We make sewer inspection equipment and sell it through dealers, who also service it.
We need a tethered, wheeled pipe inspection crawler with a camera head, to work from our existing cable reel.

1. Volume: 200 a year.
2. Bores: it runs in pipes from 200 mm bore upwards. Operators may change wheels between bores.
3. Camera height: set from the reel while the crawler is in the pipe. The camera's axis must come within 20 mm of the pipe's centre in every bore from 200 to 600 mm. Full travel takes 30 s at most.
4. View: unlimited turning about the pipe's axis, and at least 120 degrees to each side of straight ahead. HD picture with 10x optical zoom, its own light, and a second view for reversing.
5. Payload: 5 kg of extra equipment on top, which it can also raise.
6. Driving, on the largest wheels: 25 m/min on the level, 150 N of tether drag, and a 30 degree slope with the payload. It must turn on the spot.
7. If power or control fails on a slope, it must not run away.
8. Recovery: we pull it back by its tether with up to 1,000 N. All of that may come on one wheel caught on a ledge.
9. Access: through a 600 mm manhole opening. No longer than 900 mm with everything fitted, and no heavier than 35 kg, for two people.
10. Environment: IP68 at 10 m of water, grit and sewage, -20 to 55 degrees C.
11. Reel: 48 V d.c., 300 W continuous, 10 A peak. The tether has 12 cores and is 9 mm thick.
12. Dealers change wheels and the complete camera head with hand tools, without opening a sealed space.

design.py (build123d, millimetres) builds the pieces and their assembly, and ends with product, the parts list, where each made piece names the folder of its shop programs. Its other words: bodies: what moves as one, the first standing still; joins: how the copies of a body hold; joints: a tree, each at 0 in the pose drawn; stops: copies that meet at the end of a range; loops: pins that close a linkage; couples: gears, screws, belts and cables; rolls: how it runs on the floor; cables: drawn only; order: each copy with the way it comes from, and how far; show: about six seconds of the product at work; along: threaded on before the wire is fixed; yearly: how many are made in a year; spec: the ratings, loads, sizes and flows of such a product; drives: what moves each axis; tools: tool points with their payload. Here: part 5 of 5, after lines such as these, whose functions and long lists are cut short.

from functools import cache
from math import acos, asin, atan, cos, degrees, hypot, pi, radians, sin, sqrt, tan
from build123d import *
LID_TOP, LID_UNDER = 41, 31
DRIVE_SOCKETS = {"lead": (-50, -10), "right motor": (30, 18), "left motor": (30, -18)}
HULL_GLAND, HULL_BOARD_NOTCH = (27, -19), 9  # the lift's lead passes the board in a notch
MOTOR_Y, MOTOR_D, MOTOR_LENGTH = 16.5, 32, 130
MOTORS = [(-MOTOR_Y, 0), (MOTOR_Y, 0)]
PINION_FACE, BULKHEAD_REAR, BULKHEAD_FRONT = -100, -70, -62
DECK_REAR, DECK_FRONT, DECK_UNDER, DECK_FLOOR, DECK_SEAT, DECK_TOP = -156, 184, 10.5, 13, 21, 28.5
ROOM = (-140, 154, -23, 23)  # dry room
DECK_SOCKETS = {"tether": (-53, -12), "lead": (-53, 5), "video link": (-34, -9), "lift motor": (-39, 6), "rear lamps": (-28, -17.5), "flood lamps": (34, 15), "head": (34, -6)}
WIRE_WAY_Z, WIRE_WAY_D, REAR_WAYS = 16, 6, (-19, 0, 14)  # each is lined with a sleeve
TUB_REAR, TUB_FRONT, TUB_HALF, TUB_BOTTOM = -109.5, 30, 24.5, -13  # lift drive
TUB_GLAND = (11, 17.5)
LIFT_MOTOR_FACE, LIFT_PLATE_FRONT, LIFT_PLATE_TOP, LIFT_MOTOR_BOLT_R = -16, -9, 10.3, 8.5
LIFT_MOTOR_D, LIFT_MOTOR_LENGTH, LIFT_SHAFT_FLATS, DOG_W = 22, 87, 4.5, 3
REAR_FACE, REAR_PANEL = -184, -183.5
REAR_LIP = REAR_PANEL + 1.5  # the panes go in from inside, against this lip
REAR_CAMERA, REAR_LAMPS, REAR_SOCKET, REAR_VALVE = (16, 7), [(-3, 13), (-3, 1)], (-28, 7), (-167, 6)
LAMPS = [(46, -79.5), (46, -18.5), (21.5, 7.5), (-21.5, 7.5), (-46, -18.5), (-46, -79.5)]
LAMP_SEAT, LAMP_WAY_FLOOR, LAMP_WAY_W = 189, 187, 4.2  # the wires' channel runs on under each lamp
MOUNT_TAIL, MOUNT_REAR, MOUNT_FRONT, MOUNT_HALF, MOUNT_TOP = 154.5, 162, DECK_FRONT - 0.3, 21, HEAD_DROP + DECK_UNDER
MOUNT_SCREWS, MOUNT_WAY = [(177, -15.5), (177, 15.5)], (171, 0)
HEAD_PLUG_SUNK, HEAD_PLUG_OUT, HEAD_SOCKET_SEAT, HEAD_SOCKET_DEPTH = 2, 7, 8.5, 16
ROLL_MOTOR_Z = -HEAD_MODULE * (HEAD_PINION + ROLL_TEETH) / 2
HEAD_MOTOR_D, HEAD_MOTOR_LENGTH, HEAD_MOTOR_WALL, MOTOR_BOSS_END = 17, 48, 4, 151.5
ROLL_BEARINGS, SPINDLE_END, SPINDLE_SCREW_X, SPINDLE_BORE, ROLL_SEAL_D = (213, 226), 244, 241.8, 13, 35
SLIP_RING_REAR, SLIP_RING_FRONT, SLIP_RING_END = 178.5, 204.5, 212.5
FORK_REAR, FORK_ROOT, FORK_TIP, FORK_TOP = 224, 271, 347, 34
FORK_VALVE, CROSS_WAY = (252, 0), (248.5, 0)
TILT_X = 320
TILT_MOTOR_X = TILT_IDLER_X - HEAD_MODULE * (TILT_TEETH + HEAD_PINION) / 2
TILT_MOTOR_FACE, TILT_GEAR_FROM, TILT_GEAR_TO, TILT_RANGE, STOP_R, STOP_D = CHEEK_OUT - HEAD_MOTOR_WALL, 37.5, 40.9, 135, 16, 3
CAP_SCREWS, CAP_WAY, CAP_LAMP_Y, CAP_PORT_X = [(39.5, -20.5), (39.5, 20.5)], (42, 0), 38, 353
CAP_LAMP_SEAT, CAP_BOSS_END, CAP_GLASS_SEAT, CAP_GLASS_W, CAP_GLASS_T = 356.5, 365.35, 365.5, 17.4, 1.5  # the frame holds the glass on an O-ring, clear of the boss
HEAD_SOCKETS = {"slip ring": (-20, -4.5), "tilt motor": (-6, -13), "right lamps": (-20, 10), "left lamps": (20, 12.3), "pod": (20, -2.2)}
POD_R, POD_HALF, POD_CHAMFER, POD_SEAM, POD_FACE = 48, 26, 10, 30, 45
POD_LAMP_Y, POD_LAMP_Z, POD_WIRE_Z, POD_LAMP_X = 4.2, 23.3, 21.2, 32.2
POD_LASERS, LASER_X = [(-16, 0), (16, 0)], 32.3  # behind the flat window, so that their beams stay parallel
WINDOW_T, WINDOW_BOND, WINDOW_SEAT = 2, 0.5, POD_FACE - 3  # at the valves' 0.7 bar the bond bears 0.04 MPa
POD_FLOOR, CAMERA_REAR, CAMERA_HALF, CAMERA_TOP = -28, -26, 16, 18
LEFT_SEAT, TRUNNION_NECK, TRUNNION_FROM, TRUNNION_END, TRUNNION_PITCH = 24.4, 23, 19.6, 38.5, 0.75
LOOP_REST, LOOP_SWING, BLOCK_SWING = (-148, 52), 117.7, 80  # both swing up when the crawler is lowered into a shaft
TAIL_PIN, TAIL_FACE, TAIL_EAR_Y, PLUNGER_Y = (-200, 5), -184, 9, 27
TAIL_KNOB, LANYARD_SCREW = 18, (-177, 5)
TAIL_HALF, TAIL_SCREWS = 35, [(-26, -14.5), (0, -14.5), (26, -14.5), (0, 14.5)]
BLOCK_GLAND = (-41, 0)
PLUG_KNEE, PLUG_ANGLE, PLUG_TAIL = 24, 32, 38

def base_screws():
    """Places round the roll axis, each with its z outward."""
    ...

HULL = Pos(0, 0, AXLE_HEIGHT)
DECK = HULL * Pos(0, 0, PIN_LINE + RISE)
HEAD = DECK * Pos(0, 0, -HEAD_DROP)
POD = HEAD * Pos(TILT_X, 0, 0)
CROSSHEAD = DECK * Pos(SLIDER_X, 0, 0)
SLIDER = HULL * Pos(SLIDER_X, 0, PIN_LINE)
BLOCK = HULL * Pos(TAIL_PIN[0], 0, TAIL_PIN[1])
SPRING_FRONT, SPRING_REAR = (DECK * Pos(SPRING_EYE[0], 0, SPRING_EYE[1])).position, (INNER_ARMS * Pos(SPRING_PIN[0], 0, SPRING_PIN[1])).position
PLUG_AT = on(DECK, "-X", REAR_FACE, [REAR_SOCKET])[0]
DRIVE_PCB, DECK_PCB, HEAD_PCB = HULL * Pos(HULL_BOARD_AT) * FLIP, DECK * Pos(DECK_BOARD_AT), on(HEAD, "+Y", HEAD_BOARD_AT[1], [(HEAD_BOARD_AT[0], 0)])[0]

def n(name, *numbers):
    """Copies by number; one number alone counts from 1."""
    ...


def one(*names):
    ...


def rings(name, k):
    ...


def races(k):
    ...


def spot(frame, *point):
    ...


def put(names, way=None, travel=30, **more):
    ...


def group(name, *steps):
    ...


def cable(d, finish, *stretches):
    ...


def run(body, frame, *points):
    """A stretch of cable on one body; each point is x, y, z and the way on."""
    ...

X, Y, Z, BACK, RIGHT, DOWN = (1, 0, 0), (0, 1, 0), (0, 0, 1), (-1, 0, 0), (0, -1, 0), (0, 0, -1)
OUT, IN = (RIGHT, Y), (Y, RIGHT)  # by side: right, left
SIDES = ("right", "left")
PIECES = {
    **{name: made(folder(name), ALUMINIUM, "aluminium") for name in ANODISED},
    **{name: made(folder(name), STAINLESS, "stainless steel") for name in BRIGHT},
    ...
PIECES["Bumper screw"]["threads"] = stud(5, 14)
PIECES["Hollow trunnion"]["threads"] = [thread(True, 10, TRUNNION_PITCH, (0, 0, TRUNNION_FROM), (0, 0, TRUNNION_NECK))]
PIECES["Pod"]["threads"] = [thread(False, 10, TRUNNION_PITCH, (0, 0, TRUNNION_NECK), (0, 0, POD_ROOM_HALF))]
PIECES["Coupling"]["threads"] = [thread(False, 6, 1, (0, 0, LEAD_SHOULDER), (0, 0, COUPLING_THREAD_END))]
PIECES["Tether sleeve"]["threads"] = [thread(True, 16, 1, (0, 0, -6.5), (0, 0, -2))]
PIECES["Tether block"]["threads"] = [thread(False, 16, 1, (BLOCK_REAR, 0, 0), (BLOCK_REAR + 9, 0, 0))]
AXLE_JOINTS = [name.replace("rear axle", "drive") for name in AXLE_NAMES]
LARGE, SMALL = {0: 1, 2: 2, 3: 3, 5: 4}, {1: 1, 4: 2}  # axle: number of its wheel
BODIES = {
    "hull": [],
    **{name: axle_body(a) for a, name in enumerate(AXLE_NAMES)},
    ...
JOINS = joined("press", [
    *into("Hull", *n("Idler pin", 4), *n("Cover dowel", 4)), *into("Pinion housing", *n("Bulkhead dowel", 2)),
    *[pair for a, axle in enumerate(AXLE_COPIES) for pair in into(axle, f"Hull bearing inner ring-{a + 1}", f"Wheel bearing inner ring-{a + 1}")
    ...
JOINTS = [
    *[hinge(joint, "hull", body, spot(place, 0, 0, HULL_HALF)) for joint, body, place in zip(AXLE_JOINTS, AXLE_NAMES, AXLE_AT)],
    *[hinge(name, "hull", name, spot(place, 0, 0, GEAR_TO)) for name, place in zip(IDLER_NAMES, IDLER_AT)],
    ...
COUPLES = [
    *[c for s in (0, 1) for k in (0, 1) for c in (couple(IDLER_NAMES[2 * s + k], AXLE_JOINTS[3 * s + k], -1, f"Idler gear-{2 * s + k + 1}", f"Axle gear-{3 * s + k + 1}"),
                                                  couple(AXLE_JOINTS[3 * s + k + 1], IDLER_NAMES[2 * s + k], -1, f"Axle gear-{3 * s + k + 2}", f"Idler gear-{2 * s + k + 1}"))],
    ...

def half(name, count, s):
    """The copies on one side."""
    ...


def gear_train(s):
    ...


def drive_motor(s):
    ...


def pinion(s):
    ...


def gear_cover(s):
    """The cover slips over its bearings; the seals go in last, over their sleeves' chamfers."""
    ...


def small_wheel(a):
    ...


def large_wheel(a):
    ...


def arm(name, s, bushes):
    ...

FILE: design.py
def cheek(s):
    k, out = s + 1, OUT[s]
    return [put(f"Fork cover seal-{k}", out, 20), put(f"Fork cover-{k}", out), put(half("Fork cover screw", 6, s) + [f"Fork flush screw-{k}"], out), put(f"Cheek sleeve-{k}", X, 10),
            group(f"{SIDES[s]} cap", put(f"Lamp cap-{k}"), put(half("Fork lamp", 2, s), X), put(f"Cap glass seal-{k}", X, 10), put(f"Cap O-ring-{k}", BACK, 10), put(f"Purge screw-{k}", out)), put(f"@{SIDES[s]} cap", X),
            group(f"{SIDES[s]} frame", put(f"Cap frame-{k}"), put(f"Cap glass-{k}", BACK, 10)), put(f"@{SIDES[s]} frame", X), put(half("Cap screw", 2, s), X, 40)]


# Each lead is threaded through its sleeves and glands with crimped contacts only; these click into their plug housings beside the board, before its lid or cover is shut.
ORDER = [
    put("Hull"), put("Fill valve-1", BACK), *gear_train(0), *gear_train(1),
    group("motors", put("Bulkhead"), *drive_motor(0), *drive_motor(1), put(n("Drive motor screw", 8), BACK)),
    group("drive unit", put("Pinion housing"), *pinion(0), *pinion(1), put(n("Keeper screw", 2), BACK), put(n("Bulkhead dowel", 2), X), put("@motors", X), put(n("Bulkhead screw", 4), X, 150)),
    put("@drive unit", path=[[15, 0, 0], [0, 0, 80]]), put(n("Pinion housing screw", 2), Z, 70), *gear_cover(0), *gear_cover(1), put("Hull lid seal", Z, 10),
    group("lid", put("Hull lid"), put("Cable entry-1", Z), put("Drive board", DOWN), put(n("Drive board screw", 4), DOWN)), put("@lid", Z, 40), put(n("Hull lid screw", 14), Z),
    group("scissor", arm("Inner arm", 0, (5, 6, 7)), put("@right inner arm"), put(one("Spring bridge", "Pivot shaft-2", "Slider shaft"), Y), arm("Inner arm", 1, (8, 9, 10)), put("@left inner arm", Y),
          put(n("Tie screw", 3, 4), RIGHT), put(n("Tie screw", 5, 6), Y), put(one("Gas spring rod", "Gas spring cylinder"), DOWN, 40), put("Spring pin-2", Y, 40),
          arm("Outer arm", 0, (1, 2)), put("@right outer arm", RIGHT), put("Centre pin-1", Y, 20), put("Centre screw-1", RIGHT),
          group("lower shaft", put("Pivot shaft-1"), put("Spacer-1", RIGHT, 20), put("Spacer-2", Y, 20)), put("@lower shaft", Y),
          group("crosshead", put("Crosshead"), put("Limit magnet", Z, 10)), put("@crosshead", Y), put("Tie rod", Y), arm("Outer arm", 1, (3, 4)), put("@left outer arm", Y), put("Centre pin-2", RIGHT, 20), put("Centre screw-2", Y),
          *[step for s in (0, 1) for step in (put(f"Tie screw-{s + 1}", OUT[s]), put(n("Spacer", s + 3, s + 5), OUT[s]), put(n("Slide roller", s + 1, s + 3), OUT[s]),
                                              group(f"{SIDES[s]} rail", put(("Right rail", "Left rail")[s]), put(f"Loop rest-{s + 1}", OUT[s]), put(f"Loop rest screw-{s + 1}", IN[s])), put(f"@{SIDES[s]} rail", OUT[s]),
                                              put([f"Pivot washer-{s + 1}", f"Slider washer-{s + 1}"], OUT[s]), put([f"Pivot screw-{s + 1}", f"Slider screw-{s + 1}"], OUT[s]))]),
    put("@scissor", Z, 60), put(n("Rail screw", 8), Z, 15),
    group("lift drive", put("Lift housing"), put(rings("Lift bearing", 1), X), put("Lift seal", X), put("Gland sleeve", DOWN), put(n("Lift housing dowel", 2), Z),
          group("lift motor", put("Lift motor plate"), put(one("Lift motor", "Lift motor shaft"), BACK), put(n("Lift motor screw", 4), X), put("Oldham ring", X), put(races(1), X), put("Coupling", X), put(races(2), X)),
          put("@lift motor", Z), put(n("Lift plate screw", 2), Z), put("Lift housing seal", Z, 10)),

    group("deck", put("Upper housing"), put(n("Way sleeve", 3), BACK), put("Front way sleeve", X, 40), put("@lift drive", DOWN), put(n("Lift housing screw", 6), Z), put("Thermal pad", Z), put(one("Deck board", "Video link"), Z), put(n("Deck board screw", 4), Z),
          group("rear block", put("Rear camera block"), put(one("Rear window") + n("Rear lamp glass", 2), X), put(one("Rear camera") + n("Rear lamp", 2), X), put("Tether socket", BACK), put("Fill valve-2", Y),
                put("Rear block seal", X, 10)),
          put("@rear block", BACK), put(n("Rear block screw", 4), BACK)),
    put("Guide-1", RIGHT), put("@deck", Z, 50), put("Guide-2", Y), put(n("Guide screw", 1, 2), RIGHT), put(n("Guide screw", 3, 4, 5), Y), put("Slider washer-3", RIGHT), put("Slider screw-3", RIGHT),
    put(one("Slider washer-4", "Pivot washer-3"), Y), put(one("Slider screw-4", "Pivot screw-3"), Y), put("Rear bracket", RIGHT), put(one("Bracket screw", "Bracket pivot screw"), RIGHT),
    put(one("Lead screw", "Lead nut") + n("Nut wiper", 2), X, 200), put(n("Nut screw", 2), X), put("Coupling set screw", Z), put("Cable entry-2", DOWN, 15),
    put("Connector O-ring-1", DOWN, 10), put("Head plug", DOWN), put(n("Connector screw", 1, 2), DOWN), put("Spring anchor", X, 90), put(n("Anchor screw", 2), DOWN, 40),
    put("Spring pin-1", Y, 40),  # fitted with the lift at its top, where the gas spring is at full length
    group("lamps", put("Lamp housing"), put(n("Flood lamp", 6), X), put("Lamp seal", X, 10), put("Lamp way O-ring", BACK, 10)), put("@lamps", X), put(n("Lamp housing screw", 4), X),
    group("lamp plate", put("Lamp plate"), put(n("Flood lamp glass", 6), BACK, 10)), put("@lamp plate", X), put(n("Lamp plate screw", 9), X),
    put("Top lid seal", Z, 10), put("Top lid", Z), put(n("Top lid screw", 8), Z),
    group("bezel", put("Bezel"), put("Zoom camera", BACK), put(n("Camera screw", 2), BACK, 70), put("Camera thermal pad", BACK), put("Pod thermistor", Y), put(n("Pod lamp", 4) + n("Laser", 2), X),
          put("Window bond", in_place="poured"), put("Camera window", X),
          *[step for k in (1, 2) for step in (group(f"lens {k}", put(f"Pod lens-{k}"), put(f"Lens seal-{k}", BACK, 10)), put(f"@lens {k}", X))], put(n("Lens screw", 4), X)),
    # The pod goes between the cheeks open and empty; its leads are drawn through the hollow trunnion as the bezel goes on.
    group("head", put("Fork"), put("Head valve", Z), put("Spindle O-ring", BACK), put("Roll spindle", BACK), put(n("Spindle screw", 4), BACK, 40),
          *[step for s in (0, 1) for step in (put(f"Tilt seal-{s + 1}", OUT[s]), put(rings("Tilt bearing", s + 1), OUT[s]))],
          put("Pinion bush-2", RIGHT), put(one("Head motor-2", "Head motor shaft-2"), Y, 90), put(n("Head motor screw", 3, 4), RIGHT), put("Head pinion-2", RIGHT), put("Cheek sleeve-3", RIGHT),
          group("pod", put("Pod"), put("Trunnion dowel", RIGHT), put("Pod seal", X, 10)), put("@pod", X, 90),
          group("trunnion", put("Hollow trunnion"), put("Trunnion O-ring", RIGHT, 10), put("Trunnion sleeve", Y)), put("@trunnion", Y),
          group("tilt clutch", put("Tilt shaft"), put("Pilot O-ring", Y, 10), put("Tilt gear", RIGHT, 10), put("Tilt clutch spring", RIGHT, 10), put("Tilt clutch circlip", RIGHT, 10)),
          put("Tilt stop pin", RIGHT), put("@tilt clutch", RIGHT), put(n("Trunnion screw", 2), RIGHT), put("Tilt idler", RIGHT), put("Idler shoulder screw", RIGHT), put("@bezel", X, 70), put(n("Bezel screw", 4), X),
          put(n("Board spacer", 2), Y), put("Head thermal pad", Y), put("Head board", Y), put(n("Head board screw", 2), Y),
          group("base", put("Head base"), put(rings("Roll bearing", 2), X), put("Roll spacer", BACK, 40), put(rings("Roll bearing", 1), BACK, 40), put("Roll seal", X)), put("@base", BACK, 40),
          put("Roll clutch hub", BACK, 40), put(n("Clutch hub screw", 4), BACK, 40), put(one("Roll gear", "Rotor sleeve"), BACK, 40), put("Roll clutch spring", BACK, 40), put("Roll clutch circlip", BACK, 40),
          group("roll drive", put("Roll motor plate"), put("Pinion bush-1", X), put(one("Head motor-1", "Head motor shaft-1"), BACK), put(n("Head motor screw", 1, 2), X), put("Head pinion-1", X), put(one("Slip ring case", "Slip ring rotor"), BACK)),
          group("mount", put("Head mount"), put("@roll drive", X, 70), put(n("Roll plate screw", 3), X), put("Base O-ring", X, 15), put("Connector O-ring-2", Z, 15), put("Head socket", Z),
                put(n("Connector screw", 3, 4) + n("Mount dowel", 2), Z)),
          put("@mount", BACK, 50), *[put(f"Base screw-{k}", list(place.z_axis.direction), 15) for k, place in enumerate(base_screws(), 1)], *cheek(0), *cheek(1)),
    put("@head", path=[[0, 0, -45], [80, 0, 0]]), put(n("Mount screw", 2), DOWN, 80),
    group("bumper", put("Bumper"), put(n("Bumper tab", 2), Z)), put("@bumper", X), put(n("Bumper screw", 4), X),
    put("Tail bracket", BACK), put(n("Tail screw", 4), BACK, 50), put("Lanyard tab", RIGHT), put("Lanyard screw", RIGHT),
    group("tether end", put("Tether block"), put("Block gland", RIGHT), put("Tether sleeve", BACK), put("Tether boot", BACK), put("Bend guard", BACK, 130),
          put("Splice resin", in_place="poured"), put("Block cover", Y), put(n("Block screw", 4), Y)),
    put("@tether end", BACK, 40), put("Tail pin", RIGHT, 80), put("Index plunger", Z), put("Tether plug", BACK),
    group("loop", put("Tail loop"), put("Loop pivot-1", Y, 15), put("Loop pivot-2", RIGHT, 15)), put("@loop", Z, 20),
    *[step for s in (0, 1) for step in (put(f"Loop washer-{s + 1}", OUT[s]), put(f"Loop screw-{s + 1}", OUT[s]))],
    *[step for a in range(6) for step in small_wheel(a)], *[step for a in LARGE for step in large_wheel(a)],
]

ORANGE, BLACK, RED = "#ff6a13 plastic", "black rubber", "red plastic"
POD_SLIT = CAMERA_HALF + 1.7  # the middle of the gap between camera and pod
COIL_AT, COIL_R, COIL_TOP, COIL_PITCH, COIL_TURNS = (-258, -30), 15, -42, 26, 5  # the coiled lead is part of the tether and is plugged in for work


def drive_plug(name, way):
    return run("hull", DRIVE_PCB, (*DRIVE_SOCKETS[name], 5, way))


def deck_plug(name, way):
    return run("deck", DECK_PCB, (*DECK_SOCKETS[name], 4.5, way))


def head_plug(name, way):
    return run("fork", HEAD_PCB, (*HEAD_SOCKETS[name], 3.4, way))


def deck(*points):
    return run("deck", DECK, *points)


def fork(*points):
    return run("fork", HEAD, *points)


def pod(*points):
    return run("pod", POD, *points)


def pod_trunk(s):
    """From where the pod's lead parts, round the camera's upper (1) or lower (-1) left edge."""
    return pod((10, POD_SLIT, 1.4, X), (16, POD_SLIT, 8 * s, (0, 0, s)), (16, POD_SLIT, 15.5 * s, (0, 0, s)), (16, 13, 20.3 * s, RIGHT))


def service_loop(lane):
    """Out of the hollow trunnion and once round it, 70 mm long: as the pod tilts, the loop only opens and closes. Its three leads lie side by side, in lanes -1, 0 and 1."""
    off = 1.4 * lane
    return (pod((0, TRUNNION_NECK, off, Y), (-off, TRUNNION_END - 2.5, 0, Y)) + pod((-off, 41.5, 5.5, Z)),
            fork((TILT_X + 6, 41.5, 11.5 + off, X), (TILT_X + 15.5 + off, 41.5, 1, DOWN), (TILT_X + 3, 41.5, -14.5 - off, BACK), (TILT_X - 7.5 - off, 41.5, -4.5, Z)))


def coil():
    turns = [(k / 4, radians(90 + 90 * k)) for k in range(4 * COIL_TURNS)]
    return deck(*[(COIL_AT[0] + COIL_R * cos(a), COIL_AT[1] + COIL_R * sin(a), COIL_TOP - COIL_PITCH * t, (-sin(a), cos(a), -COIL_PITCH / (2 * pi * COIL_R))) for t, a in turns])


def lamp_link(a, b, start=LAMP_SEAT - 0.9):
    """Two cores in the channel, from the back of one flood lamp to the next."""
    way = tuple((Vector(0, *b) - Vector(0, *a)).normalized())
    return deck((start, *a, way), (*(Vector(LAMP_SEAT - 0.9, *b) - Vector(way) * 8), way), (LAMP_SEAT - 0.9, *b, way))


def front_way(y):
    return deck((ROOM[1], y, WIRE_WAY_Z, X), (MOUNT_WAY[0] - 9, y, WIRE_WAY_Z, X))


def mount_way(x, y):
    return run("deck", HEAD, (MOUNT_WAY[0] + x, y, MOUNT_TOP - HEAD_SOCKET_DEPTH, DOWN), (MOUNT_WAY[0] + x, y, 9.5, DOWN))


def cap_feed(s):
    return fork((TILT_X, s * 43.4, 14, X), (FORK_TIP - 8, s * CAP_WAY[0], 0, X), (CAP_LAMP_SEAT, s * CAP_WAY[0], 0, X))


PLUG_WAY = (-cos(radians(PLUG_ANGLE)), 0, -sin(radians(PLUG_ANGLE)))
PLUG_END = (PLUG_AT * Location((0, 0, PLUG_KNEE - 2), (-PLUG_ANGLE, 0, 0)) * Pos(0, 0, PLUG_TAIL))

# Rails
#   48 V, 10 A: from the reel's battery through its stop button, the tether and the coiled lead (five cores and plug ways a pole) to the deck board's 12 A fuse;
#               on through the lift lead (8 A), with RS-485, to the drive board. Peak: wheels 7.6 A, 12 V converter 1.25 A, lift 0.7 A.
#               The stop button opens this rail, which cuts every drive; the boards also brake the motors when the link is silent.
#   12 V, 4.5 A: converter on the deck board. Each branch that leaves it has a fast fuse: head 2.5 A, flood lamps 2.5 A, rear lamps 0.5 A, video link and rear camera 0.5 A.
#               The head's goes through head plug and slip ring, two ways a pole, to the head board, which fuses fork lamps (1 A), pod lamps (1 A), and camera and heater (0.75 A).
#               A short blows its own fuse, and the crawler can still be driven and its lift lowered.
#   12 V, 1 A: converter on the drive board, for its gate drivers and brake relays.
#   3.3 V: a regulator on each board, for controller, encoders and sensors. The boards talk over RS-485.
# Loads
#   drive motors and encoders: two MOSFET bridges with shunts on the drive board (3.8 A peak each), a 6-core lead each; tilt and pressure sensors are on that board
#   wheel brake: a relay for each motor on the drive board, which shorts it when the controller or the supply is off; on a slope the crawler then only creeps
#   lift motor and encoder: bridge with shunt on the deck board, 6-core lead; two Hall limit switches and a pressure sensor are on that board
#   roll motor and encoder: bridge on the deck board, through the head plug; an accelerometer on the head board tells which way up the head is, also after its clutch has slipped
#   tilt motor and encoder: bridge on the head board, 6-core lead; it is homed on the stop pin. The head's pressure sensor is on that board, and lights the lamp in the head valve
#   flood and rear lamps: switches on the deck board, which dims them when the housing passes 60 degrees
#   pod lamps, lasers and window heater: switches on the head board. By the thermistor on the camera it stops the heater over 40 degrees and dims the pod lamps from 64 to 70:
#               they give full light in a pipe of 35 degrees, and a third of it at 55
#   fork lamps: a switch on the head board. They are cooled by the fork, and are dimmed only if the board's own sensor passes 85 degrees
#   cameras: 12 V and video by the video link, which has the tether's data pair; the zoom camera's comes by a coaxial lead through trunnion, slip ring and head plug.
#   the lead screw and the head's gearheads hold without brakes
CABLES = [
    cable(9, ORANGE, run("tether block", BLOCK, (-240, 0, -4, X), (-190, 0, 0, X), (-50, 0, 0, X))),
    cable(6, ORANGE, run("deck", PLUG_END, (0, 0, 0, PLUG_WAY)), coil(), run("tether block", BLOCK, (BLOCK_GLAND[0], -44, 19, DOWN), (BLOCK_GLAND[0], -25, BLOCK_GLAND[1], Y), (BLOCK_GLAND[0], -4, BLOCK_GLAND[1], Y))),
    cable(3.5, RED, deck((REAR_FACE + 8, -24.5, 9.5, X), (DECK_REAR, REAR_WAYS[0], 16.2, X), (ROOM[0], REAR_WAYS[0], 16.2, X), (-122, -18, 22, X), (-30, -12, 21, X)), deck_plug("tether", X)),
    cable(1.5, BLACK, deck((REAR_FACE + 8, -22.5, 5.5, X), (DECK_REAR, -1.2, 16.2, X), (ROOM[0], -1.2, 16.2, X), (-122, -4, 17, X))),
    cable(2, BLACK, deck((REAR_FACE + 23, REAR_WAYS[2] - 1, 12, (1, 0, 1)), (DECK_REAR, REAR_WAYS[2] - 1, 16.2, X), (ROOM[0], REAR_WAYS[2] - 1, 16.2, X), (-122, 10, 17, X))),
    cable(1.5, RED, deck((REAR_FACE + 23.5, REAR_CAMERA[0], 12, (1, 0, 1)), (DECK_REAR, REAR_WAYS[2] + 1.2, 16.2, X), (ROOM[0], REAR_WAYS[2] + 1.2, 16.2, X), (-124, 13, 23, X), (-60, 9, 24, X), (40, -5, 25, X)),
          deck_plug("video link", DOWN)),
    cable(1.5, RED, deck((REAR_LIP + 7.5, *REAR_LAMPS[0], X), (DECK_REAR, 1.2, 16.2, X), (ROOM[0], 1.2, 16.2, X), (-124, 0, 23, X), (-60, -6, 24, X), (40, -17.5, 25, X)), deck_plug("rear lamps", DOWN)),
    cable(1.5, RED, deck((REAR_LIP + 7.5, *REAR_LAMPS[0], X), (REAR_LIP + 13.5, REAR_LAMPS[0][0], 7, DOWN), (REAR_LIP + 7.5, *REAR_LAMPS[1], BACK))),
    cable(2.5, BLACK, deck((-98, -4, 18, X), (-40, -3, 22, X), (40, -8, 24.7, X)), deck_plug("video link", DOWN)),
    cable(2.5, BLACK, deck((LIFT_MOTOR_FACE - LIFT_MOTOR_LENGTH + 4, 7.5, 8.8, X), (-88, 8, 10.5, (1, 0, 0.3)), (-56, 6, 21, X), (40, 6, 24.7, X)), deck_plug("lift motor", DOWN)),
    cable(3.5, RED, deck_plug("lead", BACK), deck((24, 10, 20, (-1, 0.4, -0.3)), (*TUB_GLAND, 4, DOWN), (*TUB_GLAND, TUB_BOTTOM - 2, DOWN))),
    # 245 mm between glands on opposite sides of the gas spring: it bellies rearward, and as the lift sinks its bight turns flat and lies in the lid's tray with a radius of 18 mm, inside the arms
    cable(6, ORANGE, deck((TUB_GLAND[0] - 8, TUB_GLAND[1], TUB_BOTTOM - 6, BACK), (TUB_GLAND[0] - 20, TUB_GLAND[1], TUB_BOTTOM - 6, BACK), (TUB_GLAND[0] - 60, TUB_GLAND[1] - 2, TUB_BOTTOM - 20, (-1, -0.1, -0.8))),
          run("hull", HULL, (HULL_GLAND[0] - 65, HULL_GLAND[1] + 2, LID_TOP + 20, (1, -0.1, -0.8)), (HULL_GLAND[0] - 20, HULL_GLAND[1], LID_TOP + 6, X), (HULL_GLAND[0] - 8, HULL_GLAND[1], LID_TOP + 6, X))),
    cable(3.5, RED, run("hull", HULL, (*HULL_GLAND, LID_TOP + 2, DOWN), (*HULL_GLAND, LID_UNDER, DOWN), (14, HULL_GLAND[1], 19.5, BACK), (-6, -4.5, 21, Y)), drive_plug("lead", X)),
    cable(1.5, "stainless steel", run("hull", HULL, (LANYARD_SCREW[0], -TAIL_HALF - 1.5, LANYARD_SCREW[1] - 11, DOWN), (-189, -TAIL_HALF - 6, -45, BACK), (TAIL_PIN[0], -TAIL_HALF - 8, TAIL_PIN[1] - 4, Z))),
    *[cable(3.5, BLACK, run("hull", HULL, (BULKHEAD_FRONT + MOTOR_LENGTH, y, 0, X), (78, y, 0, X)), drive_plug(f"{side} motor", Z)) for side, (y, _) in zip(SIDES, MOTORS)],
    cable(1.6, RED, deck_plug("flood lamps", Z), deck((137, 4, 23, (1, -0.5, -0.3))), front_way(1.5), deck((DECK_FRONT, 0, WIRE_WAY_Z, X), (LAMP_SEAT + 2, 0, WIRE_WAY_Z, X))),
    *[cable(1.6, RED, lamp_link((0, WIRE_WAY_Z), LAMPS[k], LAMP_SEAT + 2)) for k in (2, 3)],
    *[cable(1.6, RED, lamp_link(LAMPS[a], LAMPS[b])) for a, b in ((2, 1), (1, 0), (3, 4), (4, 5))],
    cable(3, BLACK, deck_plug("head", Z), deck((137, -2, 23, (1, 0, -0.3))), front_way(-0.9), deck((MOUNT_WAY[0], -0.9, DECK_UNDER - 3.5, DOWN))),
    cable(3, BLACK, mount_way(-0.8, -1.3), run("deck", HEAD, (SLIP_RING_REAR, -1.3, 0, X))),
    cable(2, BLACK, mount_way(-1.1, 1.7), run("deck", HEAD, (165, 1, 0, (-1, 0, -1)), (158.5, 0, ROLL_MOTOR_Z + 7.5, (-1, 0, -2)))),
    cable(1.2, BLACK, pod((CAMERA_REAR + 10, POD_SLIT, 0, X), (-5.3, POD_SLIT, 0, X)), *service_loop(0),
          fork((306, 43.9, 3, BACK), (262, 43.9, 3, BACK), (252, 33, 4.5, RIGHT), (248.6, 17, 2.8, RIGHT), (248.6, 7, 2.4, RIGHT), (SPINDLE_END - 3, 0, 1.6, BACK), (SLIP_RING_END, 0, 1.6, BACK))),
    cable(1.2, BLACK, mount_way(1.8, 1.2), run("deck", HEAD, (SLIP_RING_REAR, 1.8, 0, X))),
    cable(1.2, BLACK, deck((MOUNT_WAY[0] + 1.5, 1.8, DECK_UNDER - 3.5, Z), (MOUNT_WAY[0] - 7, 0.9, WIRE_WAY_Z + 1.55, BACK), (ROOM[1], 0.9, WIRE_WAY_Z + 1.55, BACK), (137, 1, 25, BACK), (40, 1, 25.3, BACK), (-60, 2, 25, BACK), (-98, 4, 18, BACK))),
    cable(3, BLACK, fork((SLIP_RING_END, 0, -0.6, X), (SPINDLE_END - 4.5, 0, -0.6, X), (248.6, 9, 0, Y), (248.6, 17, 0, Y), (251, 30, 2, Y)), head_plug("slip ring", X)),
    cable(2, BLACK, fork((TILT_MOTOR_X, HEAD_MOTOR_LENGTH - TILT_MOTOR_FACE, 4, Y), (255, 33, 7.5, Y), (258, 41, 13, (0.6, 0, 1)), (268, 41.5, 19, X)), head_plug("tilt motor", DOWN)),
    cable(1.5, RED, head_plug("right lamps", BACK), fork((252, 34, -8, RIGHT), (CROSS_WAY[0], 16, -5, RIGHT), (CROSS_WAY[0], 0, -5, RIGHT), (CROSS_WAY[0], -29, 0, RIGHT), (CROSS_WAY[0], -37, 0, RIGHT), (258, -43.4, 8, X)), cap_feed(-1)),
    cable(1.2, RED, head_plug("right lamps", BACK), fork((256, 35, -7, RIGHT), (255, 26, 0, (0, -1, 1)), (FORK_VALVE[0], 16, 8, RIGHT), (FORK_VALVE[0], 8, 8, RIGHT), (*FORK_VALVE, 14, Z), (*FORK_VALVE, FORK_TOP - 6, Z))),
    cable(1.5, RED, head_plug("left lamps", X), fork((TILT_X, 43.9, -12, X)), cap_feed(1)[1:]),
    # two bundles of loose PTFE cores: one comes from the camera, the other from lamps, lasers and heater
    *[cable(1.5, BLACK, pod((x, POD_SLIT, 1.4 * lane, (-lane, 0, 0)), (5.3 * lane, POD_SLIT, 1.4 * lane, (-lane, 0, 0))), *service_loop(lane), run("fork", HEAD_PCB, (HEAD_SOCKETS["pod"][0], HEAD_SOCKETS["pod"][1] + 1.4 * lane, 3.4, BACK)))
      for lane, x in ((-1, CAMERA_REAR + 10), (1, 10))],
    cable(0.8, RED, pod((-5.3, POD_SLIT, -1.4, BACK), (-10, POD_SLIT, -6, DOWN), (-10, POD_SLIT - 0.5, -9.5, DOWN))),
    *[cable(1.2, RED, pod_trunk(s), pod((22, POD_LAMP_Y, s * POD_WIRE_Z, X), (POD_LAMP_X, POD_LAMP_Y, s * POD_WIRE_Z, X))) for s in (-1, 1)],
    *[cable(1.2, RED, pod((POD_LAMP_X, POD_LAMP_Y, z, BACK), (POD_SEAM - 2, POD_LAMP_Y, z, BACK), (POD_SEAM - 7, 0, z, RIGHT), (POD_SEAM - 2, -POD_LAMP_Y, z, X), (POD_LAMP_X, -POD_LAMP_Y, z, X))) for z in (-POD_WIRE_Z, POD_WIRE_Z)],
    cable(1.2, RED, pod((10, POD_SLIT, 1.4, X), (POD_SEAM - 2, 17, 0, X), (LASER_X, 17, 0, X))),
    cable(1.2, RED, pod_trunk(1), pod((16, -13, 20.3, RIGHT), (16, -POD_SLIT, 15.5, DOWN), (23, -17.2, 0, X), (LASER_X, -17, 0, X))),
    cable(1, RED, pod_trunk(1), pod((21, 10, 19.5, X), (POD_SEAM - 3, 10, 19.3, X), (POD_SEAM + 0.8, 9.3, 16, (0, -0.23, -1)), (POD_SEAM + 0.8, 8.5, 12.5, (0, -0.23, -1)), (POD_SEAM + 4, 8.5, 9, X), (WINDOW_SEAT + WINDOW_BOND, 8.5, 9, X))),
]

product = {
    "name": "Wheeled pipe inspection crawler",
    "yearly": 200,
    "pieces": PIECES,
    "bodies": BODIES,
    "joins": JOINS,
    "joints": JOINTS,
    "loops": [{"between": ["crosshead", "outer arms"], "at": spot(CROSSHEAD, 0, 0, 0), "axis": Y}, {"between": ["slider", "inner arms"], "at": spot(SLIDER, 0, 0, 0), "axis": Y},
              {"between": ["gas rod", "inner arms"], "at": list(SPRING_REAR), "axis": Y}],
    "stops": [{"joint": joint, "at": at, "between": one(*pair)} for joint, at, *pair in (
        ("tail loop", 0, "Tail loop", "Loop rest"), ("tail loop", LOOP_SWING, "Tail loop", "Lamp housing"), ("tether swivel", 0, "Tether block", "Tail bracket"),
        ("tether swivel", BLOCK_SWING, "Tether block", "Tail bracket"), ("head tilt", -TILT_RANGE, "Tilt shaft", "Tilt stop pin"), ("head tilt", TILT_RANGE, "Tilt shaft", "Tilt stop pin"))],
    "couples": COUPLES,
    "rolls": {"along": X, "wheels": [[AXLE_JOINTS[a], f"Tyre-{k}"] for a, k in LARGE.items()]},
    "drives": [
        *[{"joint": f"{side} drive", "by": [f"Drive motor-{k}", f"Drive motor shaft-{k}"], "rated": 11, "peak": 22, "speed": 260} for k, side in enumerate(SIDES, 1)],
        # folded and with its payload the lift asks 1350 N of the nut, and the gas spring takes half of that
        # the deck board lowers the motor's current limit with the height, to 250 N at the top: driven into a pipe's crown, the arms stay under 140 MPa
        {"joint": "lift", "by": one("Lift motor", "Lift motor shaft"), "rated": 1000, "peak": 1600, "speed": 4.5},
        {"joint": "head roll", "by": one("Head motor-1", "Head motor shaft-1"), "rated": 0.9, "peak": 1.3, "speed": 40},
        {"joint": "head tilt", "by": one("Head motor-2", "Head motor shaft-2"), "rated": 1.2, "peak": 1.8, "speed": 35},
    ],
    "tools": [{"on": "Top lid-1", "at": spot(DECK, 0, 0, DECK_TOP), "payload_kg": 5}, {"on": "Camera window-1", "at": spot(POD, POD_FACE - 0.5, 0, 0), "payload_kg": 0}],
    "cables": CABLES,
    "order": ORDER,
    "show": [{"move": {"lift": -54, "roll": 250}, "seconds": 1.5}, {"light": True, "move": {"lift": 50, "roll": 500}, "seconds": 2},
             {"move": {"head tilt": -90}, "seconds": 0.8}, {"move": {"head roll": 360}, "seconds": 2}, {"move": {"head tilt": 0, "lift": 0, "roll": 0}, "seconds": 1.5}],
    "spec": {"grams": 25000, "volts": 48, "watts": 300, "ip": 68, "celsius": [-20, 55], "use": "outdoor, wet", "depth_m": 10,
             "loads": [{"on": "Tether sleeve-1", "newtons": 1000, "way": BACK}]},
}
